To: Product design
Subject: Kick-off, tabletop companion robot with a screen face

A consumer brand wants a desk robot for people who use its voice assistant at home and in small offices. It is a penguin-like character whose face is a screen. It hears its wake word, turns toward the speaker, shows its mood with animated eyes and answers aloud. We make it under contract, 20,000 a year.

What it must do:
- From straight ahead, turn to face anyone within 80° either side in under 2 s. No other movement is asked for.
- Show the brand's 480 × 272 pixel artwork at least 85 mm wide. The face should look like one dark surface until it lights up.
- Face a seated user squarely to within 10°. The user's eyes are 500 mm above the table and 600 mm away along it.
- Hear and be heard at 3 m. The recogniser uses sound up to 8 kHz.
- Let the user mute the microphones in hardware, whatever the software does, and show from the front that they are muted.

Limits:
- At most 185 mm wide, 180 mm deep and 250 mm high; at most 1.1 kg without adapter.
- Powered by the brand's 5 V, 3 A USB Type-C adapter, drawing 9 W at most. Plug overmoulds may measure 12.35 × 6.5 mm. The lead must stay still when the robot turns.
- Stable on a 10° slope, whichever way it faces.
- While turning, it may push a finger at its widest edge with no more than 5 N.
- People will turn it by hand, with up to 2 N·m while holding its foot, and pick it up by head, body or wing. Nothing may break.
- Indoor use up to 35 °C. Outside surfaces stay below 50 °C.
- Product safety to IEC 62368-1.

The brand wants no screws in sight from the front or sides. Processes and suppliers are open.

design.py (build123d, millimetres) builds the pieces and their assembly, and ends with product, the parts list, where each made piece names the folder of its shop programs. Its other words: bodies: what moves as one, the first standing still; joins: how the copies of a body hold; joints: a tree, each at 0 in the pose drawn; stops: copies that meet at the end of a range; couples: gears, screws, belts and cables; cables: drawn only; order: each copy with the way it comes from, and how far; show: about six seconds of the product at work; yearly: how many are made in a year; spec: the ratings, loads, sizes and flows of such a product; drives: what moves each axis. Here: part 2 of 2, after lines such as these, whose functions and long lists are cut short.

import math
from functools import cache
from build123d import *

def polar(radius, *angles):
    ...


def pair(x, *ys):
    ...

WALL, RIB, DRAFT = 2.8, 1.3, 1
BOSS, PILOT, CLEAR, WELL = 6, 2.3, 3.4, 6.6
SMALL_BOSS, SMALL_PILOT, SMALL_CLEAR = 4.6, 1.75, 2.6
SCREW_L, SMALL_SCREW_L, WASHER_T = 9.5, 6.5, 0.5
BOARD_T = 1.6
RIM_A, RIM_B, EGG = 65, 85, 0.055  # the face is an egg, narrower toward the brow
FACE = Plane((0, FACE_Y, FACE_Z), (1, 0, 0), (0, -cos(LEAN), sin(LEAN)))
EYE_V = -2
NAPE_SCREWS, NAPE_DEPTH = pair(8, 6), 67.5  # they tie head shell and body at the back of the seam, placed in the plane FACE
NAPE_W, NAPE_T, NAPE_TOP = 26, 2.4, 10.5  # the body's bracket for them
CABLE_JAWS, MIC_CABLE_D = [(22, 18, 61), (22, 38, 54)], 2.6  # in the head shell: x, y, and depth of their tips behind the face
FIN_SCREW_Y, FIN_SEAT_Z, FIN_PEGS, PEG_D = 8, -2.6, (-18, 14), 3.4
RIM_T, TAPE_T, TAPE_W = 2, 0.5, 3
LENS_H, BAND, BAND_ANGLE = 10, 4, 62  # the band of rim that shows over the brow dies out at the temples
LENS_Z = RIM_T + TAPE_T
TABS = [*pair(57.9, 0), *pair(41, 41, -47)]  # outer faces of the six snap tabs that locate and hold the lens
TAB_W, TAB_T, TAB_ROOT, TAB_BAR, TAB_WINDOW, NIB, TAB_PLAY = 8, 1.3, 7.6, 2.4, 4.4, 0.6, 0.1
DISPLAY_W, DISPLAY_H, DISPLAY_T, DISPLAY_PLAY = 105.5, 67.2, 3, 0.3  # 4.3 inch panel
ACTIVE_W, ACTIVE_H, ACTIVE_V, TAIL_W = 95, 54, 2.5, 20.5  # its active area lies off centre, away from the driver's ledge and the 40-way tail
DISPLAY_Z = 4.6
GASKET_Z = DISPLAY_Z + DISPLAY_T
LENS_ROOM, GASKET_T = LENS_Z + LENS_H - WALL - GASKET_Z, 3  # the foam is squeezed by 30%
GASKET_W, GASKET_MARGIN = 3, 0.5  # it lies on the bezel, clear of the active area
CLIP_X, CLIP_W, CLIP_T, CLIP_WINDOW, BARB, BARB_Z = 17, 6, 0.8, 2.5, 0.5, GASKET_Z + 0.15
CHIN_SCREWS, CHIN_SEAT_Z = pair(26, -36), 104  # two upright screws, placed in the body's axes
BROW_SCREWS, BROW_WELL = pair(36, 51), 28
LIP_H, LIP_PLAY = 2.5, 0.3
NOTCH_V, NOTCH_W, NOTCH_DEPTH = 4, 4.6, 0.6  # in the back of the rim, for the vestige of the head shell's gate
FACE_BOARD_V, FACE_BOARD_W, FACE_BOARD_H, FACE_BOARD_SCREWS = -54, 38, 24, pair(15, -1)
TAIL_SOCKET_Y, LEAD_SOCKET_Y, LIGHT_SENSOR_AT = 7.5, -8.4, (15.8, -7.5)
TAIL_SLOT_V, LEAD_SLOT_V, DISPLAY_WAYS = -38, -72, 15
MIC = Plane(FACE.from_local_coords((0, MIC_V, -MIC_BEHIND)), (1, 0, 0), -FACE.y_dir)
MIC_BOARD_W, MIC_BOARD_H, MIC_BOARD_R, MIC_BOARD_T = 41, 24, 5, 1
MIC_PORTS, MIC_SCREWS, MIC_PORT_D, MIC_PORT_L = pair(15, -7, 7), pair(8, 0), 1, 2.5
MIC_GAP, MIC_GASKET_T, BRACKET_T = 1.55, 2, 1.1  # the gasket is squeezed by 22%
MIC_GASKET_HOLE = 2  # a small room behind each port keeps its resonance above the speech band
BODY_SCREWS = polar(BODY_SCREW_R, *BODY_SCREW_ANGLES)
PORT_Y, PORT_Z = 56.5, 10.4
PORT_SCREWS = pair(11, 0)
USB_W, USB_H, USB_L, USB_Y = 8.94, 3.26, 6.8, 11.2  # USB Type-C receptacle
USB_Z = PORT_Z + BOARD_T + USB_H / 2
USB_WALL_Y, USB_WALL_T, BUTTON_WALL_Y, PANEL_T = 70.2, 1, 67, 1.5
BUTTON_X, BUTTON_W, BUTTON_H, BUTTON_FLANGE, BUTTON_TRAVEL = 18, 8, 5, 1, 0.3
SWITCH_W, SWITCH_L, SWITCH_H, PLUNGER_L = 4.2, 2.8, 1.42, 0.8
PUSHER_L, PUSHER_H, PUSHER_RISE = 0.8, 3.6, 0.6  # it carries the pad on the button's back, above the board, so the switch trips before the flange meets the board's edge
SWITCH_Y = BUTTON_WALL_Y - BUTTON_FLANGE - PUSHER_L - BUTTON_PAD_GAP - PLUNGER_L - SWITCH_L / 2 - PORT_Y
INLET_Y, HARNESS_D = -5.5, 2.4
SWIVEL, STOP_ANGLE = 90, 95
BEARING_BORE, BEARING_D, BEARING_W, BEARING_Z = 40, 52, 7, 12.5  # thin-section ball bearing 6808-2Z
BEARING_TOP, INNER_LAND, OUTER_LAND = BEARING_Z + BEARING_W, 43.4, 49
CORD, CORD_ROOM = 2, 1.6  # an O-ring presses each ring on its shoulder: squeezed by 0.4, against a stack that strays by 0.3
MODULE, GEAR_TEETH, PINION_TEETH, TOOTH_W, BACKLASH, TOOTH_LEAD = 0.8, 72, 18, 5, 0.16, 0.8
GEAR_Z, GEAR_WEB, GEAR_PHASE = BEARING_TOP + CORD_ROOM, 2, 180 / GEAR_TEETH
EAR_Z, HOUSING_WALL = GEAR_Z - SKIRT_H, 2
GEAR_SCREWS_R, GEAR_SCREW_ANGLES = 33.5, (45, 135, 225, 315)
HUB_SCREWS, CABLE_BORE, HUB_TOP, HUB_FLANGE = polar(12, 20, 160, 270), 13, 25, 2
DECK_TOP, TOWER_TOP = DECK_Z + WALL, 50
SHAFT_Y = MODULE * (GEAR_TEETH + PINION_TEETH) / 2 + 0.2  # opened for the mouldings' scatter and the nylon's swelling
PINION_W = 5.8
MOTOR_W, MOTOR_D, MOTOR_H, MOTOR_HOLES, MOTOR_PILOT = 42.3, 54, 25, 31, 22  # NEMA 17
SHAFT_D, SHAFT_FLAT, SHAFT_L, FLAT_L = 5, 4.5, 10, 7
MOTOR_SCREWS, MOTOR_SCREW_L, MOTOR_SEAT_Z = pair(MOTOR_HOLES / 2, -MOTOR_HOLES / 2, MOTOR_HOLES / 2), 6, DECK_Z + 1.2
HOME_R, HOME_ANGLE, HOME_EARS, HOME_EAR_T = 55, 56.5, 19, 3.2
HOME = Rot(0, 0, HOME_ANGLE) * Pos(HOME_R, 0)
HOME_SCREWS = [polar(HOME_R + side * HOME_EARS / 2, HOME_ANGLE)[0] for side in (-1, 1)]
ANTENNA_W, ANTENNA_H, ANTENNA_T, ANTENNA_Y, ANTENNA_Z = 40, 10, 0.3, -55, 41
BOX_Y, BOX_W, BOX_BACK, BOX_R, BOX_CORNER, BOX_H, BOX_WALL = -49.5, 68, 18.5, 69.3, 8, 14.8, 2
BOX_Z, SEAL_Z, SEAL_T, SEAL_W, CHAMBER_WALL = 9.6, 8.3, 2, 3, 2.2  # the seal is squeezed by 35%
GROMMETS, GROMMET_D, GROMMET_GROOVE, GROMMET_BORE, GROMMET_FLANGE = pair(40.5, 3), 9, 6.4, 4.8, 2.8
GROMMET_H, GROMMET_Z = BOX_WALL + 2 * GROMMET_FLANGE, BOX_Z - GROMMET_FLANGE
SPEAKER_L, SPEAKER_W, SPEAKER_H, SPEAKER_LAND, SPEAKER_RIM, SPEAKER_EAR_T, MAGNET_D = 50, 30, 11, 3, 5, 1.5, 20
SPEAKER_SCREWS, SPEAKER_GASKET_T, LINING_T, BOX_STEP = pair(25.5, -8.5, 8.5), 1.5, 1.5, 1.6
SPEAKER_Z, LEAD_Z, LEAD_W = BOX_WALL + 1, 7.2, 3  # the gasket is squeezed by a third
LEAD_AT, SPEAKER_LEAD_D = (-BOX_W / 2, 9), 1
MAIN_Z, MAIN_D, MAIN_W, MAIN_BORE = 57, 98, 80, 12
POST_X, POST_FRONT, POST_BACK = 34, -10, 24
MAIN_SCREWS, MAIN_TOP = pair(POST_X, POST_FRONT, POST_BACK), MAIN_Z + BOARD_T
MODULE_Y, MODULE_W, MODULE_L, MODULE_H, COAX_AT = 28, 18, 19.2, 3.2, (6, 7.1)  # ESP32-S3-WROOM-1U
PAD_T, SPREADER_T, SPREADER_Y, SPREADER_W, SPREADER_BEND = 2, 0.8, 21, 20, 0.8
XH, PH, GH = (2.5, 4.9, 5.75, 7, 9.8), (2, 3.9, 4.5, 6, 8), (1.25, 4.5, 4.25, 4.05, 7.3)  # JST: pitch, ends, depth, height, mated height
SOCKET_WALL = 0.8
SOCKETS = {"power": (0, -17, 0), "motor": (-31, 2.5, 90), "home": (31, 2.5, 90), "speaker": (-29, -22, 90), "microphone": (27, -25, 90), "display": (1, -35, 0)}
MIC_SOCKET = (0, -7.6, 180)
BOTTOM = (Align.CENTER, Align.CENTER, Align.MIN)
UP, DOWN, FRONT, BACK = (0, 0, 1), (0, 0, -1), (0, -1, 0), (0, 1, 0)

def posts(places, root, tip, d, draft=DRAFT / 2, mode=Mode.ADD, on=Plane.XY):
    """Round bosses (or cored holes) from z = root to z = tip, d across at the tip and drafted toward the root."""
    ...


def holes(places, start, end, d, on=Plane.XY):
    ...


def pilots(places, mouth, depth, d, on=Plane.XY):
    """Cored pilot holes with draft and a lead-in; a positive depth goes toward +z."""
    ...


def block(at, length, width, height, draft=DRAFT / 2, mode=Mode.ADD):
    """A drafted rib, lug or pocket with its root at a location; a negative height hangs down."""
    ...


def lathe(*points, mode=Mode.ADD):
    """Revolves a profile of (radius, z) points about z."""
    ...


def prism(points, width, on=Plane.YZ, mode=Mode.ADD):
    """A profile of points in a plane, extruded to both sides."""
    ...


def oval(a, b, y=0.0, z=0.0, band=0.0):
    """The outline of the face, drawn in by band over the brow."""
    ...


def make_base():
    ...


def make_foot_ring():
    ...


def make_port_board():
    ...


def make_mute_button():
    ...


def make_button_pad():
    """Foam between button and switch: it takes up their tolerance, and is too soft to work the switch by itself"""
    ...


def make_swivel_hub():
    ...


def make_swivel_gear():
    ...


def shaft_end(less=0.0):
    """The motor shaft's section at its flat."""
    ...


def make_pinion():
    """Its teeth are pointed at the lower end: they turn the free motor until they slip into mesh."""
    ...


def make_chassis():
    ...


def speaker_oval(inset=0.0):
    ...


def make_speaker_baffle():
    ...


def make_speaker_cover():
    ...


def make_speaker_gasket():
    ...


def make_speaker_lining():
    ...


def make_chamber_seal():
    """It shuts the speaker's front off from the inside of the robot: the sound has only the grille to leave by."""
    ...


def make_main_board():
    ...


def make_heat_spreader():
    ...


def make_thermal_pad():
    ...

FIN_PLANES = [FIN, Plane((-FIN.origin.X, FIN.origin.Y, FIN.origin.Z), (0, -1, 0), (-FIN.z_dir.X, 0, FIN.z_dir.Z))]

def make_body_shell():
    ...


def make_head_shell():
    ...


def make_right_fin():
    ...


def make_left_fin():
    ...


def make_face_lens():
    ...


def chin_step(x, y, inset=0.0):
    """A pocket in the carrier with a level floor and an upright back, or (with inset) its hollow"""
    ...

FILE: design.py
def make_display_carrier():
    """Its edge is the grey rim of the head."""
    half_w, half_h = DISPLAY_W / 2 + DISPLAY_PLAY, DISPLAY_H / 2 + DISPLAY_PLAY
    reach, tip = -DISPLAY_PLAY - BARB, BARB_Z + 1.6
    with BuildSketch() as arm:  # it tapers, and its root is rounded
        Polygon((0, 1), (CLIP_T + 1, 1), (CLIP_T + 1, RIM_T), (CLIP_T + 0.05, RIM_T), (CLIP_T - 0.1, tip), (0, tip), align=None)
        fillet(arm.vertices().sort_by_distance((CLIP_T, RIM_T, 0))[0], 0.5)
    barb = [(0, tip), (reach, BARB_Z + 0.2), (reach, BARB_Z), (0, BARB_Z)]
    with BuildPart() as carrier:
        extrude(oval(RIM_A, RIM_B), RIM_T)
        # lip that locates it in body and head shell
        a, b = RIM_A - WALL - LIP_PLAY, RIM_B - WALL - LIP_PLAY - 0.4
        loft([oval(a, b), oval(a - 0.3, b - 0.7, z=-LIP_H)])
        loft([oval(a - 1.6, b - 2), oval(a - 1.5, b - 1.9, z=-LIP_H)], mode=Mode.SUBTRACT)
        block(Pos(RIM_A, NOTCH_V), NOTCH_W, NOTCH_W, NOTCH_DEPTH, 10, Mode.SUBTRACT)
        # wells for the two screws at the brow, and level steps for the two at the chin
        posts(BROW_SCREWS, 0, -BROW_WELL, WELL + 3, DRAFT)
        posts(BROW_SCREWS, RIM_T, RIM_T - BROW_WELL, WELL, DRAFT, Mode.SUBTRACT)
        holes(BROW_SCREWS, -BROW_WELL, RIM_T - BROW_WELL, CLEAR)
        for x, y in CHIN_SCREWS:
            add(chin_step(x, y))
            add(chin_step(x, y, RIM_T), mode=Mode.SUBTRACT)
            holes([tuple(FACE.to_local_coords(Vector(x, y, CHIN_SEAT_Z - RIM_T / 2)))[:2]], -10, RIM_T, CLEAR + 0.3)
        # a ledge under the display, rails round it, four props that keep a pushed lens off it, and four clips over windows
        with BuildSketch(Plane.XY.offset(RIM_T)):
            RectangleRounded(DISPLAY_W - 6, DISPLAY_H - 10, 4)
            RectangleRounded(DISPLAY_W - 6 - 2 * RIB, DISPLAY_H - 10 - 2 * RIB, 4 - RIB, mode=Mode.SUBTRACT)
        extrude(amount=DISPLAY_Z - RIM_T)
        for side in (-1, 1):
            block(Pos(side * (half_w + RIB / 2), 0, RIM_T), RIB, 40, GASKET_Z - 0.5 - RIM_T)
            for hand in (-1, 1):
                block(Pos(hand * 27, side * (half_h + RIB / 2), RIM_T), 9, RIB, GASKET_Z - 0.5 - RIM_T)
                block(Pos(hand * 36, side * (half_h + RIB), RIM_T), 6, RIB, GASKET_Z + LENS_ROOM - 0.3 - RIM_T)
                clip = Plane((hand * CLIP_X, side * half_h, 0), (0, side, 0), (side, 0, 0))
                extrude(clip * arm.sketch, CLIP_W / 2, both=True)
                prism(barb, CLIP_W - 2, clip)
                block(Pos(hand * CLIP_X, side * (half_h - CLIP_WINDOW / 2)), CLIP_W, CLIP_WINDOW, RIM_T, 0, Mode.SUBTRACT)
        # slots for the lens's tabs, with room for them to bend inward, each with the nib that catches its tab
        for x, v in TABS:
            slot = Plane((x, v, 0), (math.copysign(1, x), 0, 0), (0, -math.copysign(1, x), 0))
            prism([(TAB_PLAY, 0), (TAB_PLAY, RIM_T), (-TAB_T - NIB - 0.4, RIM_T), (-TAB_T - NIB - 0.4, 0)], TAB_W + 2 * TAB_PLAY + 0.1, slot, Mode.SUBTRACT)
            prism([(TAB_PLAY, 0), (TAB_PLAY, RIM_T), (-NIB, 0.7), (-NIB, 0)], TAB_WINDOW - 0.6, slot)
        # two rails and two bosses for the display board; slots for the display's tail and for the plug of its lead
        board_screws = [(x, FACE_BOARD_V + y) for x, y in FACE_BOARD_SCREWS]
        for x, v in pair(FACE_BOARD_W / 2 + 0.2 + RIB / 2, FACE_BOARD_V + 3):
            block(Pos(x, v, RIM_T), RIB, 14, 1.2, 5)
        posts(board_screws, 0, RIM_T + BOARD_T - SMALL_SCREW_L - 0.5, SMALL_BOSS)
        pilots(board_screws, RIM_T, BOARD_T - SMALL_SCREW_L - 0.5, SMALL_PILOT)
        with BuildSketch():
            for v, height in ((TAIL_SLOT_V, 5), (LEAD_SLOT_V, 7)):
                with Locations((0, v)):
                    RectangleRounded(TAIL_W + 3.5, height, 1.5)
        extrude(amount=RIM_T, mode=Mode.SUBTRACT)
    return carrier.part


def make_lens_tape():
    with BuildPart() as tape:
        for inset, mode in ((0.2, Mode.ADD), (0.4 + TAPE_W, Mode.SUBTRACT)):
            extrude(oval(RIM_A - inset, RIM_B - inset, -EYE_V, band=BAND), TAPE_T, dir=UP, mode=mode)
    return tape.part


def make_display_gasket():
    with BuildPart() as gasket:
        with BuildSketch():
            for out, radius, mode in ((GASKET_MARGIN + GASKET_W + 0.05, GASKET_W + 1, Mode.ADD), (GASKET_MARGIN, 1, Mode.SUBTRACT)):
                RectangleRounded(ACTIVE_W + 2 * out, ACTIVE_H + 2 * out, radius, mode=mode)
        extrude(amount=GASKET_T)
    return gasket.part


def make_display_board():
    """It takes the display's short tail and the plug of the lead, and carries the light sensor and the mute lamp"""
    with BuildPart() as board:
        with BuildSketch():
            RectangleRounded(FACE_BOARD_W, FACE_BOARD_H, 2)
        extrude(amount=BOARD_T)
        holes(FACE_BOARD_SCREWS, 0, BOARD_T, SMALL_CLEAR)
    return board.part


# ---- Microphones
def make_microphone_board():
    with BuildPart() as board:
        with BuildSketch():
            RectangleRounded(MIC_BOARD_W, MIC_BOARD_H, MIC_BOARD_R)
        extrude(amount=MIC_BOARD_T)
        holes(MIC_SCREWS, 0, MIC_BOARD_T, SMALL_CLEAR)
    return board.part


def make_microphone_gasket():
    with BuildPart() as gasket:
        with BuildSketch():
            RectangleRounded(2 * abs(MIC_PORTS[0][0]) + 8, 2 * abs(MIC_PORTS[0][1]) + 8, 4)
        extrude(amount=MIC_GASKET_T)
        holes(MIC_PORTS, 0, MIC_GASKET_T, MIC_GASKET_HOLE)
        holes(MIC_SCREWS, 0, MIC_GASKET_T, SMALL_BOSS + 0.4)
    return gasket.part


def make_microphone_bracket():
    with BuildPart() as bracket:
        with BuildSketch():
            RectangleRounded(MIC_BOARD_W - 3, 7, 1)
        extrude(amount=BRACKET_T)
        for side in (-1, 1):
            block(Pos(0, side * 2.85, BRACKET_T), MIC_BOARD_W - 6, 1.1, 2, DRAFT)
        holes(MIC_SCREWS, 0, BRACKET_T, SMALL_CLEAR)
    return bracket.part


# ---- Bought parts, drawn to their catalogue sizes
# Threads, solder pins and the plugs' latches are left off
def tapping_screw(d, length, head, height):
    with BuildPart() as screw:
        lathe((0, -length), (0.1 * d, -length), (d / 2, 0.8 * d - length), (d / 2, 0), (head / 2, 0), (head / 2, 0.58 * height), (head / 3, height), (0, height))
        for angle in (0, 90):
            block(Rot(0, 0, angle) * Pos(0, 0, height), head / 2, d / 4, -height / 2, 0, Mode.SUBTRACT)
    return screw.part


def make_screw():
    return tapping_screw(2.9, SCREW_L, 5.5, 2.4)


def make_small_screw():
    return tapping_screw(2.2, SMALL_SCREW_L, 4.2, 1.8)


def make_motor_screw():
    with BuildPart() as screw:
        lathe((0, -MOTOR_SCREW_L), (1.15, -MOTOR_SCREW_L), (1.5, 0.35 - MOTOR_SCREW_L), (1.5, 0), (2.85, 0), (2.85, 0.25), (2.6, 0.66), (1.2, 1.65), (0, 1.65))
        with BuildSketch(Plane.XY.offset(1.65)):
            RegularPolygon(1, 6, major_radius=False)
        extrude(amount=-1.1, mode=Mode.SUBTRACT)
    return screw.part


def o_ring(bore):
    with BuildPart() as ring:
        Torus((bore + CORD) / 2, CORD / 2)
    return ring.part


def make_inner_o_ring():
    return o_ring(BEARING_BORE)


def make_outer_o_ring():
    return o_ring(BEARING_D - 2 * CORD)


def make_washer():
    with BuildPart() as washer:
        lathe((1.6, 0), (3.5, 0), (3.5, WASHER_T), (1.6, WASHER_T))
    return washer.part


def make_grommet():
    bore, groove, outside, flange = GROMMET_BORE / 2, GROMMET_GROOVE / 2, GROMMET_D / 2, GROMMET_FLANGE
    with BuildPart() as grommet:
        lathe((bore, 0), (outside, 0), (outside, flange), (groove, flange), (groove, GROMMET_H - flange), (outside, GROMMET_H - flange), (outside, GROMMET_H), (bore, GROMMET_H))
        fillet(grommet.edges().filter_by(GeomType.CIRCLE).group_by(SortBy.RADIUS)[-1].sort_by(Axis.Z)[::3], 0.8)
    return grommet.part


def make_bearing_inner_ring():
    with BuildPart() as ring:
        lathe((BEARING_BORE / 2, 0), (INNER_LAND / 2, 0), (INNER_LAND / 2, BEARING_W), (BEARING_BORE / 2, BEARING_W))
        chamfer(ring.edges().filter_by(GeomType.CIRCLE).group_by(SortBy.RADIUS)[0], 0.3)
    return ring.part


def make_bearing_outer_ring():
    """One solid with the balls, the cage and both shields"""
    inner, land, outer = INNER_LAND / 2 + 0.05, OUTER_LAND / 2, BEARING_D / 2
    with BuildPart() as ring:
        lathe((inner, 0.4), (land, 0.4), (land, 0), (outer, 0), (outer, BEARING_W), (land, BEARING_W), (land, BEARING_W - 0.4), (inner, BEARING_W - 0.4))
        chamfer(ring.edges().filter_by(GeomType.CIRCLE).group_by(SortBy.RADIUS)[-1], 0.3)
    return ring.part


def make_stepper_motor():
    """The origin is on the shaft, in the mounting face."""
    with BuildPart() as motor:
        with BuildSketch():
            Rectangle(MOTOR_W, MOTOR_W)
            Circle(MOTOR_D / 2, mode=Mode.INTERSECT)
        extrude(amount=MOTOR_H)
        posts([(0, 0)], 0, -2, MOTOR_PILOT, 0)
        holes(MOTOR_SCREWS, 0, 5, 3)
        holes([(0, 0)], -2, MOTOR_H - 2, SHAFT_D + 0.06)
    return motor.part


def make_motor_shaft():
    with BuildPart() as shaft:
        posts([(0, 0)], MOTOR_H - 2.05, FLAT_L - SHAFT_L, SHAFT_D, 0)
        extrude(Pos(0, 0, -SHAFT_L) * shaft_end(), FLAT_L)
    return shaft.part


def make_home_switch():
    with BuildPart() as switch:
        with BuildSketch():
            SlotCenterToCenter(HOME_EARS, 6.2)
        extrude(amount=HOME_EAR_T)
        for side in (-1, 1):
            block(Pos(side * 3.85, 0), 4.5, 6.2, -7.6, 0)
        holes(pair(HOME_EARS / 2, 0), 0, HOME_EAR_T, 3.2)
    return switch.part


def make_speaker():
    with BuildPart() as speaker:
        extrude(speaker_oval(), SPEAKER_RIM)
        extrude(Pos(0, 0, SPEAKER_RIM) * speaker_oval(2), 2, taper=45)
        posts([(0, 0)], SPEAKER_RIM, SPEAKER_H, MAGNET_D, 0)
        extrude(speaker_oval(SPEAKER_LAND), 2.5, taper=60, mode=Mode.SUBTRACT)
        posts(SPEAKER_SCREWS, SPEAKER_RIM - SPEAKER_EAR_T, SPEAKER_RIM, 6, 0)
        holes(SPEAKER_SCREWS, SPEAKER_RIM - SPEAKER_EAR_T, SPEAKER_RIM, SMALL_CLEAR)
    return speaker.part


def make_display():
    with BuildPart() as display:
        Box(DISPLAY_W, DISPLAY_H, DISPLAY_T, align=BOTTOM)
        block(Pos(0, ACTIVE_V, DISPLAY_T), ACTIVE_W, ACTIVE_H, -0.2, 0, Mode.SUBTRACT)
    return display.part


def make_light_sensor():
    with BuildPart() as sensor:
        Box(2, 1.25, 0.85, align=BOTTOM)
    return sensor.part


def make_antenna():
    with BuildPart() as antenna:
        with BuildSketch():
            RectangleRounded(ANTENNA_W, ANTENNA_H, 1)
        extrude(amount=-ANTENNA_T)
    return antenna.part


def make_radio_module():
    with BuildPart() as module:
        Box(MODULE_W, MODULE_L, 0.8, align=BOTTOM)
        block(Pos(0, -2, 0.8), MODULE_W - 2.2, MODULE_L - 6, MODULE_H - 0.8, 0)
        posts([COAX_AT], 0.8, 2, 2, 0)
    return module.part


def make_usb_socket():
    """USB Type-C receptacle; the mouth looks to +y."""
    with BuildPart() as socket:
        with BuildSketch(Plane.XZ):
            with Locations((0, USB_H / 2)):
                RectangleRounded(USB_W, USB_H, 1.3)
        extrude(amount=USB_L / 2, both=True)
        with BuildSketch(Plane.XZ.offset(-USB_L / 2)):
            with Locations((0, USB_H / 2)):
                SlotOverall(8.34, 2.56)
                Rectangle(6.69, 0.7, mode=Mode.SUBTRACT)
        extrude(amount=6.2, mode=Mode.SUBTRACT)
    return socket.part


def make_mute_switch():
    with BuildPart() as switch:
        Box(SWITCH_W, SWITCH_L, SWITCH_H, align=BOTTOM)
        block(Pos(0, SWITCH_L / 2, 0.25), 2.1, 2 * (1 + BUTTON_TRAVEL), 0.95, 0, Mode.SUBTRACT)
    return switch.part


def make_switch_plunger():
    with BuildPart() as plunger:
        block(Pos(0, (SWITCH_L + PLUNGER_L - 1) / 2, 0.3), 2, PLUNGER_L + 1, 0.85, 0)
    return plunger.part


def socket_size(series, ways):
    pitch, ends, depth, height, mated = series
    return (ways - 1) * pitch + ends, depth, height, mated


def header(series, ways):
    """A shrouded JST header with its keyway, open toward +z."""
    length, depth, height, _ = socket_size(series, ways)
    with BuildPart() as socket:
        Box(length, depth, height, align=BOTTOM)
        block(Pos(0, 0, height), length - 2 * SOCKET_WALL, depth - 2 * SOCKET_WALL, 1.5 - height, 0, Mode.SUBTRACT)
        block(Pos(0, depth / 2, height), 1.2, depth, 1.5 - height, 0, Mode.SUBTRACT)
    return socket.part


def housing(series, ways):
    """The keyed plug for that header, as mated."""
    length, depth, height, mated = socket_size(series, ways)
    with BuildPart() as plug:
        block(Pos(0, 0, 1.5), length - 2 * SOCKET_WALL + 0.04, depth - 2 * SOCKET_WALL + 0.04, mated - 1.5, 0)
        block(Pos(0, depth / 4, 1.5), 1.2, depth / 2, mated - 1.5, 0)
        block(Pos(0, 0, mated), length, depth - 2 * SOCKET_WALL, -0.8, 0)
    return plug.part


def make_power_socket():
    return header(XH, 3)


def make_harness_plug():
    return housing(XH, 3)


def make_motor_socket():
    return header(XH, 4)


def make_motor_plug():
    return housing(XH, 4)


def make_home_socket():
    return header(PH, 4)


def make_home_plug():
    return housing(PH, 4)


def make_speaker_socket():
    return header(PH, 2)


def make_speaker_plug():
    return housing(PH, 2)


def make_microphone_socket():
    return header(GH, 7)


def make_microphone_plug():
    return housing(GH, 7)


def make_display_socket():
    return header(GH, DISPLAY_WAYS)


def make_display_side_socket():
    return header(GH, DISPLAY_WAYS)


def make_display_plug():
    return housing(GH, DISPLAY_WAYS)


def make_flat_cable_socket():
    """The mouth looks to +y."""
    with BuildPart() as socket:
        Box(TAIL_W + 2.6, 5.6, 2, align=BOTTOM)
        block(Pos(0, 2.8, 0.6), TAIL_W + 0.1, 7, 0.5, 0, Mode.SUBTRACT)
    return socket.part


# ---- Places
ON_PORT, ON_MAIN, ON_MIC = Pos(0, PORT_Y, PORT_Z + BOARD_T), Pos(0, 0, MAIN_TOP), MIC.location * Pos(0, 0, MIC_BOARD_T)
ON_BOX, ON_FACE, FLIP = Pos(0, BOX_Y, BOX_Z), FACE.location, Rot(180, 0, 0)
SEATS = {name: ON_MAIN * Pos(x, y) * Rot(0, 0, turn) for name, (x, y, turn) in SOCKETS.items()}
MIC_SEAT = ON_MIC * Pos(*MIC_SOCKET[:2]) * Rot(0, 0, MIC_SOCKET[2])
ON_FACE_BOARD, ON_MOTOR = ON_FACE * Pos(0, FACE_BOARD_V, RIM_T + BOARD_T), Pos(0, SHAFT_Y, DECK_TOP)
FACE_INLET = ON_FACE_BOARD * Pos(0, LEAD_SOCKET_Y + GH[3] / 2, GH[2] / 2) * Rot(90, 0, 0)
ON_BLADE = Pos(0, ANTENNA_Y, DECK_TOP) * Rot(-90 - DRAFT / 2, 0, 0) * Pos(0, DECK_TOP - ANTENNA_Z)
INLET = ON_PORT * Pos(0, INLET_Y + XH[3] / 2, XH[2] / 2) * Rot(90, 0, 0)

if __name__ == "__main__":
    screw, small_screw, motor_screw, washer, grommet = make_screw(), make_small_screw(), make_motor_screw(), make_washer(), make_grommet()
    assembly = Compound(children=[
        Pos() * make_base(),  # Base-1
        Pos() * make_foot_ring(),  # Foot ring-1
        Pos(0, PORT_Y, PORT_Z) * make_port_board(),  # Port board-1
        *[ON_PORT * Pos(x, y) * small_screw for x, y in PORT_SCREWS],  # Port board screw
        ON_PORT * Pos(0, USB_Y) * make_usb_socket(),  # USB socket-1
        ON_PORT * Pos(BUTTON_X, SWITCH_Y) * make_mute_switch(),  # Mute switch-1
        ON_PORT * Pos(BUTTON_X, SWITCH_Y) * make_switch_plunger(),  # Switch plunger-1
        Pos(BUTTON_X, BUTTON_WALL_Y, USB_Z) * Rot(-90, 0, 0) * make_mute_button(),  # Mute button-1
        Pos(BUTTON_X, BUTTON_WALL_Y - BUTTON_FLANGE - PUSHER_L, USB_Z + PUSHER_RISE) * Rot(90, 0, 0) * make_button_pad(),  # Button pad-1
        INLET * make_power_socket(),  # Harness socket-1
        INLET * make_harness_plug(),  # Harness plug-1
        Pos(0, 0, BEARING_Z) * make_bearing_outer_ring(),  # Bearing outer ring-1
        Pos(0, 0, BEARING_Z) * make_bearing_inner_ring(),  # Bearing inner ring-1
        Pos(0, 0, BEARING_Z) * make_swivel_hub(),  # Swivel hub-1
        Pos(0, 0, BEARING_Z - CORD_ROOM / 2) * make_inner_o_ring(),  # Inner O-ring-1
        Pos(0, 0, BEARING_TOP + CORD_ROOM / 2) * make_outer_o_ring(),  # Outer O-ring-1
        Pos(0, 0, GEAR_Z) * Rot(0, 0, GEAR_PHASE) * make_swivel_gear(),  # Swivel gear-1
        *[Pos(x, y, EAR_Z + GEAR_WEB) * screw for x, y in polar(GEAR_SCREWS_R, *GEAR_SCREW_ANGLES)],  # Gear screw
        Pos() * make_chassis(),  # Chassis-1
        *[Pos(x, y, DECK_TOP) * screw for x, y in HUB_SCREWS],  # Hub screw
        ON_MOTOR * make_stepper_motor(),  # Stepper motor-1
        ON_MOTOR * Rot(0, 0, 90) * make_motor_shaft(),  # Motor shaft-1
        ON_MOTOR * Pos(0, 0, FLAT_L - SHAFT_L - PINION_W) * Rot(0, 0, 90) * make_pinion(),  # Pinion-1
        *[Pos(x, SHAFT_Y + y, MOTOR_SEAT_Z) * FLIP * motor_screw for x, y in MOTOR_SCREWS],  # Motor screw
        ON_BLADE * make_antenna(),  # Antenna-1
        HOME * Pos(0, 0, DECK_TOP) * make_home_switch(),  # Home switch-1
        *[Pos(x, y, DECK_TOP + HOME_EAR_T) * screw for x, y in HOME_SCREWS],  # Home switch screw
        ON_BOX * make_speaker_baffle(),  # Speaker baffle-1
        ON_BOX * Pos(0, 0, -SEAL_T) * make_chamber_seal(),  # Chamber seal-1
        ON_BOX * Pos(0, 0, BOX_WALL) * make_speaker_gasket(),  # Speaker gasket-1
        ON_BOX * Pos(0, 0, SPEAKER_Z) * make_speaker(),  # Speaker-1
        *[ON_BOX * Pos(x, y, SPEAKER_Z + SPEAKER_RIM) * small_screw for x, y in SPEAKER_SCREWS],  # Speaker screw
        ON_BOX * Pos(0, 0, BOX_WALL) * make_speaker_cover(),  # Speaker cover-1
        ON_BOX * Pos(0, 0, BOX_H - LINING_T) * make_speaker_lining(),  # Speaker lining-1
        *[ON_BOX * Pos(x, y, -GROMMET_FLANGE) * grommet for x, y in GROMMETS],  # Grommet
        *[Pos(x, BOX_Y + y, GROMMET_Z + GROMMET_H) * washer for x, y in GROMMETS],  # Grommet washer
        *[Pos(x, BOX_Y + y, GROMMET_Z + GROMMET_H + WASHER_T) * small_screw for x, y in GROMMETS],  # Grommet screw
        Pos(0, 0, MAIN_Z) * make_main_board(),  # Main board-1
        ON_MAIN * Pos(0, MODULE_Y) * make_radio_module(),  # Radio module-1
        ON_MAIN * Pos(0, MODULE_Y - 2.8, MODULE_H) * make_thermal_pad(),  # Thermal pad-1
        ON_MAIN * Pos(0, SPREADER_Y) * make_heat_spreader(),  # Heat spreader-1
        *[ON_MAIN * Pos(x, y, SPREADER_T * (y == POST_BACK)) * screw for x, y in MAIN_SCREWS],  # Main board screw
        SEATS["power"] * make_power_socket(),  # Power socket-1
        SEATS["power"] * make_harness_plug(),  # Harness plug-2
        SEATS["motor"] * make_motor_socket(),  # Motor socket-1
        SEATS["motor"] * make_motor_plug(),  # Motor plug-1
        SEATS["home"] * make_home_socket(),  # Home socket-1
        SEATS["home"] * make_home_plug(),  # Home plug-1
        SEATS["speaker"] * make_speaker_socket(),  # Speaker socket-1
        SEATS["speaker"] * make_speaker_plug(),  # Speaker plug-1
        SEATS["microphone"] * make_microphone_socket(),  # Microphone socket-1
        SEATS["microphone"] * make_microphone_plug(),  # Microphone plug-1
        SEATS["display"] * make_display_socket(),  # Display socket-1
        SEATS["display"] * make_display_plug(),  # Display plug-1
        Pos() * make_body_shell(),  # Body shell-1
        *[Pos(x, y, TOWER_TOP - WALL) * FLIP * screw for x, y in BODY_SCREWS],  # Body screw
        FIN_PLANES[0].location * make_right_fin(),  # Right fin-1
        FIN_PLANES[1].location * make_left_fin(),  # Left fin-1
        *[plane.location * Pos(0, FIN_SCREW_Y, FIN_SEAT_Z) * FLIP * small_screw for plane in FIN_PLANES],  # Fin screw
        Pos() * make_head_shell(),  # Head shell-1
        *[ON_FACE * Pos(x, v, NAPE_T - NAPE_DEPTH) * screw for x, v in NAPE_SCREWS],  # Nape screw
        MIC.location * Pos(0, 0, -MIC_GASKET_T) * make_microphone_gasket(),  # Microphone gasket-1
        MIC.location * make_microphone_board(),  # Microphone board-1
        ON_MIC * make_microphone_bracket(),  # Microphone bracket-1
        *[ON_MIC * Pos(x, y, BRACKET_T) * small_screw for x, y in MIC_SCREWS],  # Microphone screw
        MIC_SEAT * make_microphone_socket(),  # Microphone socket-2
        MIC_SEAT * make_microphone_plug(),  # Microphone plug-2
        ON_FACE * make_display_carrier(),  # Display carrier-1
        *[ON_FACE * Pos(x, y, RIM_T - BROW_WELL) * screw for x, y in BROW_SCREWS],  # Brow screw
        *[Pos(x, y, CHIN_SEAT_Z) * washer for x, y in CHIN_SCREWS],  # Chin washer
        *[Pos(x, y, CHIN_SEAT_Z + WASHER_T) * screw for x, y in CHIN_SCREWS],  # Chin screw
        ON_FACE * Pos(0, 0, DISPLAY_Z) * make_display(),  # Display-1
        ON_FACE * Pos(0, FACE_BOARD_V, RIM_T) * make_display_board(),  # Display board-1
        *[ON_FACE_BOARD * Pos(x, y) * small_screw for x, y in FACE_BOARD_SCREWS],  # Display board screw
        ON_FACE_BOARD * Pos(0, TAIL_SOCKET_Y) * make_flat_cable_socket(),  # Flat cable socket-1
        ON_FACE_BOARD * Pos(*LIGHT_SENSOR_AT) * make_light_sensor(),  # Light sensor-1
        FACE_INLET * make_display_side_socket(),  # Display side socket-1
        FACE_INLET * make_display_plug(),  # Display plug-2
        ON_FACE * Pos(0, ACTIVE_V, GASKET_Z) * make_display_gasket(),  # Display gasket-1
        ON_FACE * Pos(0, EYE_V, RIM_T) * make_lens_tape(),  # Lens tape-1
        ON_FACE * Pos(0, EYE_V, LENS_Z) * make_face_lens(),  # Face lens-1
    ])


def made(folder, material, finish, **more):
    return {"folder": folder, "material": material, "finish": finish, **more}


def bought(name, finish, grams, **more):
    return {"bought": name, "finish": finish, "grams": grams, **more}


def copies(name, count):
    return [f"{name}-{k + 1}" for k in range(count)]


def put(*names, way=(0, 0, 1), travel=20):
    return {"put": list(names), "from": list(way), "travel": travel}


def along(body, place, *points):
    """Points of a cable, each (x, y, z) or (x, y, z, direction) at a place."""
    plane = Plane(place)
    heading = [[list(plane.from_local_coords(p[3]) - plane.origin)] if p[3:] else [] for p in points]
    return [[body, list(plane.from_local_coords(p[:3])), *way] for p, way in zip(points, heading)]


HERE = Pos()
WHITE, GREY, DARK, BLACK = "#f1eeee plastic", "#747474 plastic", "#404040 plastic", "black plastic"
BEARING = "ball bearing 6808-2Z, 40 x 52 x 7"
MOTOR = "stepper motor NEMA 17 17HS10-0704S, 42 x 42 x 25, 1.8 degrees, 0.7 A, 4.2 ohm, 0.13 N m, with a D shaft cut to 10"
SWITCH = "side-push tactile switch C&K KMS231G, 3 N, with return spring"
SPEAKER_BOX = ["Speaker baffle-1", "Chamber seal-1", "Speaker gasket-1", "Speaker-1", *copies("Speaker screw", 4), "Speaker cover-1", "Speaker lining-1",
               *copies("Grommet", 2), *copies("Grommet washer", 2), *copies("Grommet screw", 2)]
BASE = ["Base-1", "Foot ring-1", "Port board-1", *copies("Port board screw", 2), "USB socket-1", "Mute switch-1", "Harness socket-1", "Harness plug-1", *SPEAKER_BOX,
        "Bearing outer ring-1", "Outer O-ring-1", "Swivel gear-1", *copies("Gear screw", 4)]
MAIN_PLUGS = {"Power socket-1": "Harness plug-2", "Motor socket-1": "Motor plug-1", "Home socket-1": "Home plug-1", "Speaker socket-1": "Speaker plug-1",
              "Microphone socket-1": "Microphone plug-1", "Display socket-1": "Display plug-1"}
FAR_PLUGS = {"Harness socket-1": "Harness plug-1", "Microphone socket-2": "Microphone plug-2", "Display side socket-1": "Display plug-2"}
FACE_BOARD_PARTS = ["Flat cable socket-1", "Display side socket-1", "Light sensor-1"]
BODY = ["Chassis-1", "Bearing inner ring-1", "Inner O-ring-1", "Swivel hub-1", *copies("Hub screw", 3), "Stepper motor-1", *copies("Motor screw", 4), "Home switch-1", *copies("Home switch screw", 2),
        "Antenna-1", "Main board-1", "Radio module-1", "Thermal pad-1", "Heat spreader-1", *copies("Main board screw", 4), *MAIN_PLUGS, *MAIN_PLUGS.values(),
        "Body shell-1", *copies("Body screw", 4), "Right fin-1", "Left fin-1", *copies("Fin screw", 2), "Head shell-1", *copies("Nape screw", 2), "Microphone gasket-1",
        "Microphone board-1", "Microphone bracket-1", *copies("Microphone screw", 2), "Microphone socket-2", "Microphone plug-2",
        "Display carrier-1", *copies("Brow screw", 2), *copies("Chin washer", 2), *copies("Chin screw", 2),
        "Display-1", "Display board-1", *copies("Display board screw", 2), *FACE_BOARD_PARTS, "Display plug-2", "Display gasket-1", "Lens tape-1", "Face lens-1"]

product = {
    "name": "Tabletop companion robot with screen face",
    "yearly": 20000,
    "pieces": {
        "Base": made("base", "ABS", DARK),
        "Foot ring": made("foot_ring", "rubber EPDM", "black rubber"),
        "Port board": made("port_board", "FR4", "green"),
        "Mute button": made("mute_button", "ABS", GREY),
        "Button pad": made("button_pad", "foam", "black foam"),
        "Swivel hub": made("swivel_hub", "PC-ABS", BLACK),
        "Swivel gear": made("swivel_gear", "acetal (POM)", "white plastic"),
        "Pinion": made("pinion", "PA6", "#e6dcc3 plastic"),
        "Chassis": made("chassis", "PC-ABS", "#55585c plastic"),
        "Speaker baffle": made("speaker_baffle", "ABS", BLACK),
        "Speaker cover": made("speaker_cover", "ABS", BLACK),
        "Speaker gasket": made("speaker_gasket", "foam", "black foam"),
        "Speaker lining": made("speaker_lining", "foam", "grey foam"),
        "Chamber seal": made("chamber_seal", "foam", "black foam"),
        "Main board": made("main_board", "FR4", "green"),

        "Thermal pad": made("thermal_pad", "rubber", "#7fa6c9 rubber"),  # a soft, ceramic-filled acrylic gap filler, tacky on one side
        "Heat spreader": made("heat_spreader", "aluminium 5052-H32", "aluminium"),
        "Body shell": made("body_shell", "ABS", WHITE),
        "Right fin": made("right_fin", "ABS", GREY),
        "Left fin": made("left_fin", "ABS", GREY),
        "Head shell": made("head_shell", "ABS", "#5f5f5f plastic"),
        "Microphone gasket": made("microphone_gasket", "silicone", "black rubber"),
        "Microphone board": made("microphone_board", "FR4", "green"),
        "Microphone bracket": made("microphone_bracket", "ABS", BLACK),
        "Display carrier": made("display_carrier", "PC-ABS", "#5f5f5f plastic"),
        "Display board": made("display_board", "FR4", "green"),
        "Display gasket": made("display_gasket", "foam", "black foam"),
        "Lens tape": made("lens_tape", "foam", "black foam"),  # double-sided acrylic foam tape
        "Face lens": made("face_lens", "PC", "#161616 gloss plastic"),  # deep smoke: black until the display lights up behind it
        **{name: {"bought": f"TAPPING 2.9x{SCREW_L}"} for name in ("Gear screw", "Hub screw", "Home switch screw", "Main board screw", "Body screw", "Nape screw", "Brow screw", "Chin screw")},
        **{name: {"bought": f"TAPPING 2.2x{SMALL_SCREW_L}"} for name in ("Port board screw", "Speaker screw", "Grommet screw", "Fin screw", "Microphone screw", "Display board screw")},
        **{name: {"bought": "ISO7089 M3"} for name in ("Grommet washer", "Chin washer")},
        "Motor screw": {"bought": f"ISO7380 M3x{MOTOR_SCREW_L}"},
        "Inner O-ring": {"bought": f"ORING {BEARING_BORE}x{CORD}", "material": "silicone"},  # 50 Shore A: about 100 N on the ring
        "Outer O-ring": {"bought": f"ORING {BEARING_D - 2 * CORD}x{CORD}", "material": "silicone"},
        "Grommet": bought("silicone grommet for a 6.4 hole in a 2 mm panel", "#3d7fc4 rubber", 0.4, material="silicone"),
        "Bearing outer ring": bought(BEARING, "steel", 22),
        "Bearing inner ring": bought(BEARING, "steel", 11),
        "Stepper motor": bought(MOTOR, "aluminium", 175, threads=[{"male": False, "d": 3, "pitch": 0.5, "from": [x, y, 0], "to": [x, y, 5]} for x, y in MOTOR_SCREWS]),
        "Motor shaft": bought(MOTOR, "steel", 5),
        "Home switch": bought("slotted optical home switch, 3.2 mm gap, 3.3 V, with four leads", BLACK, 2),
        "Speaker": bought("oval speaker 50 x 30 x 11, 4 ohm 3 W", "blackened steel", 26),
        "Display": bought("4.3 inch IPS display, 480 x 272, QSPI, backlight 16 V 40 mA, with a 40-way tail 45 long", "#0c0c10 plastic", 48),
        "Light sensor": bought("light sensor, chip phototransistor SFH 3710", "clear", 0.01),
        "Antenna": bought("flexible antenna 2.4 GHz, 40 x 10, self-adhesive, with U.FL lead", BLACK, 1),
        "Radio module": bought("processor, memory and radio module ESP32-S3-WROOM-1U, shielded, 3.3 V 0.8 W", "nickel", 3),
        "USB socket": bought("USB Type-C power socket GCT USB4125, 5 V 3 A", "nickel", 1),
        "Mute switch": bought(SWITCH, BLACK, 0.1),
        "Switch plunger": bought(SWITCH, BLACK, 0.01),
        "Harness socket": bought("JST S3B-XH-A side header, 3 A", "white plastic", 0.4),
        "Power socket": bought("JST B3B-XH-A header, 3 A", "white plastic", 0.4),
        "Harness plug": bought("JST XHP-3 plug, 3 A", "#c0281e plastic", 0.3),
        "Motor socket": bought("JST B4B-XH-A header, 3 A", "white plastic", 0.5),
        "Motor plug": bought("JST XHP-4 plug, 3 A", "white plastic", 0.4),
        "Home socket": bought("JST B4B-PH-K header, 2 A", "white plastic", 0.3),
        "Home plug": bought("JST PHR-4 plug, 2 A", "#e0b820 plastic", 0.2),
        "Speaker socket": bought("JST B2B-PH-K header, 2 A", "white plastic", 0.2),
        "Speaker plug": bought("JST PHR-2 plug, 2 A", "#2a55b0 plastic", 0.1),
        "Microphone socket": bought("JST BM07B-GHS header, 1 A", "white plastic", 0.3),
        "Microphone plug": bought("JST GHR-07V plug, 1 A", "white plastic", 0.2),
        "Display socket": bought("JST BM15B-GHS header, 1 A", "white plastic", 0.6),
        "Display side socket": bought("JST SM15B-GHS side header, 1 A", "white plastic", 0.6),
        "Display plug": bought("JST GHR-15V plug, 1 A", "white plastic", 0.4),
        "Flat cable socket": bought("flat cable socket Hirose FH12-40S, 40 ways, 0.5 mm pitch", "#d8cfb4 plastic", 0.6),
    },
    "bodies": {"base": BASE, "body": BODY, "pinion": ["Pinion-1", "Motor shaft-1"], "button": ["Mute button-1", "Button pad-1", "Switch plunger-1"]},
    "joins": [
        # Each "glue" is the self-adhesive face of the soft piece or the antenna
        # The "weld" is ultrasonic, and its energy director is left off
        ["Foot ring-1", "Base-1", "glue"], ["Button pad-1", "Mute button-1", "glue"], ["Pinion-1", "Motor shaft-1", "press"], ["Speaker cover-1", "Speaker baffle-1", "weld"],
        ["Speaker lining-1", "Speaker cover-1", "glue"], ["Chamber seal-1", "Speaker baffle-1", "glue"], ["Antenna-1", "Chassis-1", "glue"], ["Thermal pad-1", "Radio module-1", "glue"],
        ["Display-1", "Display carrier-1", "snap"], ["Display gasket-1", "Display-1", "glue"],
        # As the tape gives, the lens's six tabs take the gasket's push, about 3 N each; the tape keeps out dust and rattle
        ["Face lens-1", "Display carrier-1", "snap"], ["Lens tape-1", "Display carrier-1", "glue"], ["Face lens-1", "Lens tape-1", "glue"],
        *[[part, "Port board-1", "solder"] for part in ("USB socket-1", "Mute switch-1", "Harness socket-1")],
        *[[part, "Main board-1", "solder"] for part in ("Radio module-1", *MAIN_PLUGS)],
        *[[part, "Display board-1", "solder"] for part in FACE_BOARD_PARTS],
        ["Microphone socket-2", "Microphone board-1", "solder"],
        # The plugs hold by their friction locks and latches, and come off by hand
        *[[plug, socket, "press"] for socket, plug in {**MAIN_PLUGS, **FAR_PLUGS}.items()],
    ],
    "joints": [
        {"name": "swivel", "type": "hinge", "on": "base", "moves": "body", "at": [0, 0, BEARING_Z + BEARING_W / 2], "axis": UP, "range": [-SWIVEL, SWIVEL]},  # the controller's range: the lug meets its stops at STOP_ANGLE
        {"name": "pinion", "type": "hinge", "on": "body", "moves": "pinion", "at": [0, SHAFT_Y, DECK_TOP], "axis": UP},
        {"name": "mute", "type": "slide", "on": "base", "moves": "button", "at": [BUTTON_X, BUTTON_WALL_Y, USB_Z], "axis": FRONT, "range": [0, BUTTON_TRAVEL]},  # the switch's travel: the button goes further as its foam pad gives
    ],
    "stops": [{"joint": "mute", "at": 0, "between": ["Mute button-1", "Base-1"]}, {"joint": "mute", "at": BUTTON_TRAVEL, "between": ["Switch plunger-1", "Mute switch-1"]}],
    "couples": [{"follows": "pinion", "drive": "swivel", "ratio": GEAR_TEETH / PINION_TEETH, "between": ["Pinion-1", "Swivel gear-1"]}],
    # The driver holds the stepper to 0.36 A: 0.047 N m, less 0.007 of detent, through 4:1 at 95%. At full speed it makes 40 rpm, 133 full steps a second, on 2.5 V of the 5.
    # It has no gearbox: a hand that turns the body slips the motor's poles at 0.2 N m and harms nothing, and the home switch finds the heading again.
    "drives": [{"joint": "swivel", "by": ["Stepper motor-1", "Motor shaft-1"], "rated": 0.1, "peak": 0.15, "speed": 60, "brake": False}],
    # Rails:  +5V       outside adapter, 3 A, by USB-C; 2 A fuse and surge diode on the port board; harness with 3 A plugs to the main board
    #         +3V3      1 A regulator on the main board: radio module, display logic, home switch, light sensor
    #         +3V3_MIC  250 mA quiet regulator, then a switch that the mute latch opens: four microphones
    #         +16V      40 mA step-up driver: backlight
    # Stepper motor   +5V, 0.36 A  microstepping driver, TC78H670       motor lead, 4 cores
    # Home switch     +3V3, 10 mA  input of the radio module            home lead, 4 cores
    # Speaker         +5V, 0.7 A   3 W I2S amplifier                    speaker pair, through the swivel
    # Display         +3V3, +16V   QSPI of the radio module             its tail, the display board, then the display lead, 15 cores
    # Light sensor    +3V3         analogue input                       display lead
    # Mute lamp       +3V3, 3 mA   the mute latch                       display lead
    # Microphones     +3V3_MIC     two PDM inputs                       microphone cable, 7 cores
    # Mute button     contact      mute latch on the main board         third core of the harness
    # The latch starts cleared. The processor can set it, and does so before it listens if it was muted when the power went; only the button unmutes.
    # Harness and speaker pair have a service loop of 50, the display lead and the microphone cable 40.
    # It has no brake, fan or stop button: the drive gives 2 N at the hem.
    "cables": [
        {"d": HARNESS_D, "finish": "#c0281e plastic", "through": [  # harness: it twists along the swivel's axis; three cores in a sleeve, drawn as one
            *along("base", INLET, (0, 0, XH[4], UP)), *along("base", HERE, (0, 37, 11), (0, BEARING_D / 2, 7), (0, 9, 6.4, FRONT), (0, 3.6, 8.6), (0, 1.3, 14.5, UP)),
            *along("body", HERE, (0, 1.3, 45, UP), (0, 1.3, MAIN_TOP + 25, UP)),
            *along("body", SEATS["power"], (0, 15.5, 32), (0, 9, 35, FRONT), (0, 2.5, 32), (0, 0, 25, DOWN), (0, 0, XH[4], DOWN))]},
        *[{"d": SPEAKER_LEAD_D, "finish": finish, "through": [  # speaker pair: over the speaker's screw to the notch, then beside the harness
            *along("base", ON_BOX * Pos(*LEAD_AT), (19, y, 10.4, (-1, 0, 0)), (8.5, y, 11, (-1, 0, 0)), (2, y, BOX_WALL + LEAD_Z, (-1, 0, 0)), (0, y, BOX_WALL + LEAD_Z, (-1, 0, 0)), (y - 5.5, 5.5, 8.2, (0, 1, -0.4))),
            *along("base", Rot(0, 0, 200), (42, 8 - y, 9), (34, -y, 6), (24, -y, 5.6, (-1, 0, 0)), (10, -y, 5.6, (-1, 0, 0)), (4.5, -y, 8), (2.6, -y, 14.5, UP)),
            *along("body", Rot(0, 0, 200), (2.6, -y, 45, UP), (2.6, -y, MAIN_TOP + 18, UP)),
            *along("body", HERE, (-8, y - 6, MAIN_TOP + 29), (-22, y - 17, MAIN_TOP + 27)),
            *along("body", SEATS["speaker"], (y, 0, 17, DOWN), (y, 0, PH[4], DOWN))]} for y, finish in ((-0.55, "#c0281e plastic"), (0.55, BLACK))],
        *[{"d": 1, "finish": f"{colour} plastic", "through": [  # motor lead
            *along("body", ON_MOTOR, (-MOTOR_W / 2, 1.1 * k, MOTOR_H - 5, (-1, 0, 0)), (-26 - 0.8 * k, 0.8 * k - 6, 19), (-26 - 1.1 * k, -18, 18.5)),
            *along("body", HERE, (-34, 5 - 1.2 * k, 49), (-45, 2.5 - 1.2 * k, 57, UP)),
            *along("body", SEATS["motor"], (-1.2 * k, 14, 10, UP), (-1.8 * k, 7, 17, FRONT), (-XH[0] * k, 0, XH[4], DOWN))]}
          for k, colour in zip((-1.5, -0.5, 0.5, 1.5), ("#c0281e", "#2a55b0", "#2a9040", "#202020"))],
        {"d": 2, "finish": "#e0b820 plastic", "through": [  # home lead: four cores in a sleeve, drawn as one
            *along("body", HOME, (0, 0, DECK_TOP + HOME_EAR_T, UP)), *along("body", HERE, (27, 37, 46), (26.5, 22, 48), (35, 8, 49)),
            *along("body", SEATS["home"], (0, -14, 0, UP), (0, -14, 9, UP), (0, -12, 14), (0, -7, 16, BACK), (0, -2, 14), (0, 0, PH[4], DOWN))]},
        {"d": 0.3, "finish": "#c98a2b plastic", "through": [  # the display's tail, drawn by its thickness: its slack hangs through the slot
            *along("body", ON_FACE, (0, -DISPLAY_H / 2, DISPLAY_Z + 1, FRONT), (0, TAIL_SLOT_V + 1.6, RIM_T, DOWN), (0, TAIL_SLOT_V + 2, -9, DOWN), (0, TAIL_SLOT_V, -11, FRONT),
                   (0, TAIL_SLOT_V - 2, -9, UP), (0, TAIL_SLOT_V - 1.6, RIM_T, UP)),
            *along("body", ON_FACE_BOARD, (0, TAIL_SOCKET_Y + 4.4, 0.85, FRONT), (0, TAIL_SOCKET_Y + 1, 0.85, FRONT))]},
        {"d": 0.8, "finish": "grey plastic", "through": [  # display lead: a ribbon of 15 cores, drawn by its thickness
            *along("body", FACE_INLET, (0, 0, GH[4], UP)), *along("body", ON_FACE, (0, LEAD_SLOT_V, RIM_T, DOWN), (0, LEAD_SLOT_V, -3, DOWN)),
            *along("body", HERE, (0, -36, 95), (0, -25, 106), (0, -18, 104), (0, -22, 97), (0, -33, 84)),
            *along("body", SEATS["display"], (0, 0, GH[4], DOWN))]},
        *[{"d": MIC_CABLE_D / 2 - 0.1, "finish": finish, "through": [  # microphone cable, held in the head's jaws: seven cores, drawn as two strands
            *along("body", MIC_SEAT, (-k, 0, GH[4], UP)), *along("body", ON_FACE * Pos(k, 0), (6, 53, -31), (18, 46, -48), *((x, v, -tip - 3, (0, -1, -0.3)) for x, v, tip in CABLE_JAWS[::-1])),
            *along("body", Pos(k, 0), (24, 42, 112), (26, 30, 92), (27, 14, 90), (27, 2, 106), (27, -12, 108), (27, -24, 88)),
            *along("body", SEATS["microphone"], (k, 0, GH[4], DOWN))]} for k, finish in ((-MIC_CABLE_D / 4, "#2a55b0 plastic"), (MIC_CABLE_D / 4, BLACK))],
        {"d": 1.1, "finish": "grey plastic", "through": [  # antenna lead
            *along("body", ON_BLADE, (ANTENNA_W / 2, 0, -ANTENNA_T, (1, 0, 0))), *along("body", HERE, (29, -49, 44), (40, -24, 52), (44, -10, 62), (37, 8, 68), (24, 33, 68), (10, 35.5, 66)),
            *along("body", ON_MAIN, (COAX_AT[0], MODULE_Y + COAX_AT[1], 2, DOWN))]},
    ],
    # Cables have no steps of their own. Harness and speaker pair are laid in their slots before the bearing goes in, then threaded up the bores.
    # Every plug of the main board goes in before the body shell. The microphone cable is plugged through the open face, the display lead from the front before the lens
    "order": [
        put("Base-1"),
        {"group": "button", "steps": [put("Mute button-1"), put("Button pad-1", way=FRONT)]},
        put("@button", way=FRONT, travel=10),
        {"group": "port", "steps": [put("Port board-1"), put("USB socket-1", "Harness socket-1"), put("Mute switch-1", "Switch plunger-1"), put("Harness plug-1", way=FRONT)]},
        {"put": ["@port"], "path": [[0, -2.5, 0], [0, 0, 25]]},
        put(*copies("Port board screw", 2)),
        {"group": "speaker cover", "steps": [put("Speaker cover-1"), put("Speaker lining-1", way=DOWN)]},
        {"group": "speaker box", "steps": [put("Speaker baffle-1"), put("Speaker gasket-1"), put("Speaker-1"), put(*copies("Speaker screw", 4)), put("@speaker cover"),
                                           put("Chamber seal-1", *copies("Grommet", 2), way=DOWN)]},
        put("@speaker box", travel=30), put(*copies("Grommet washer", 2)), put(*copies("Grommet screw", 2)),
        {"group": "bearing", "steps": [put("Swivel hub-1"), put("Inner O-ring-1"), put("Bearing inner ring-1", "Bearing outer ring-1"), put("Outer O-ring-1"), put("Swivel gear-1")]},
        put("@bearing"), put(*copies("Gear screw", 4)),
        {"group": "drive", "steps": [put("Chassis-1"), put("Stepper motor-1", "Motor shaft-1"), put(*copies("Motor screw", 4), way=DOWN), put("Pinion-1", way=DOWN),
                                     put("Home switch-1"), put(*copies("Home switch screw", 2)), put("Antenna-1", way=FRONT)]},
        put("@drive"), put(*copies("Hub screw", 3)),
        {"group": "main board", "steps": [put("Main board-1"), put("Radio module-1", *MAIN_PLUGS)]},
        put("@main board"), put("Thermal pad-1"), put("Heat spreader-1"), put(*copies("Main board screw", 4)), put(*MAIN_PLUGS.values()),
        {"group": "shell", "steps": [put("Body shell-1"), *[step for k, (fin, plane) in enumerate(zip(("Right fin-1", "Left fin-1"), FIN_PLANES))
                                                            for step in (put(fin, way=plane.z_dir, travel=30), put(f"Fin screw-{k + 1}", way=-plane.z_dir, travel=10))]]},
        put("@shell", travel=60), put(*copies("Body screw", 4), way=DOWN, travel=55),
        {"group": "microphones", "steps": [put("Microphone board-1"), put("Microphone socket-2", way=MIC.z_dir)]},
        {"group": "head", "steps": [put("Head shell-1"), *[put(*names, way=MIC.z_dir) for names in (["Microphone gasket-1"], ["@microphones"], ["Microphone bracket-1"], copies("Microphone screw", 2))]]},
        put("@head", way=FACE.y_dir), put(*copies("Nape screw", 2), way=FACE.z_dir, travel=80), put("Microphone plug-2", way=MIC.z_dir),
        {"group": "display board", "steps": [put("Display board-1"), put(*FACE_BOARD_PARTS, way=FACE.z_dir)]},
        {"group": "face", "steps": [put("Display carrier-1"), put("Display-1", way=FACE.z_dir), put("@display board", way=FACE.z_dir), put(*copies("Display board screw", 2), way=FACE.z_dir)]},
        put("@face", way=FACE.z_dir, travel=35), put(*copies("Brow screw", 2), way=FACE.z_dir, travel=25),
        put(*copies("Chin washer", 2), travel=30), put(*copies("Chin screw", 2), travel=30), put("Display plug-2", way=-FACE.y_dir, travel=8),
        put("Display gasket-1", "Lens tape-1", way=FACE.z_dir), put("Face lens-1", way=FACE.z_dir), put("Foot ring-1", way=DOWN),
    ],
    "show": [{"light": True, "seconds": 0.4}, {"move": {"swivel": 55}, "seconds": 1.5}, {"move": {"swivel": -45}, "seconds": 2.7}, {"move": {"swivel": 0}, "seconds": 1.3},
             {"move": {"mute": BUTTON_TRAVEL}, "seconds": 0.2}, {"move": {"mute": 0}, "seconds": 0.2}],
    "spec": {"grams": 1000, "size": [165, 160, 227], "volts": 5, "watts": 9},
}
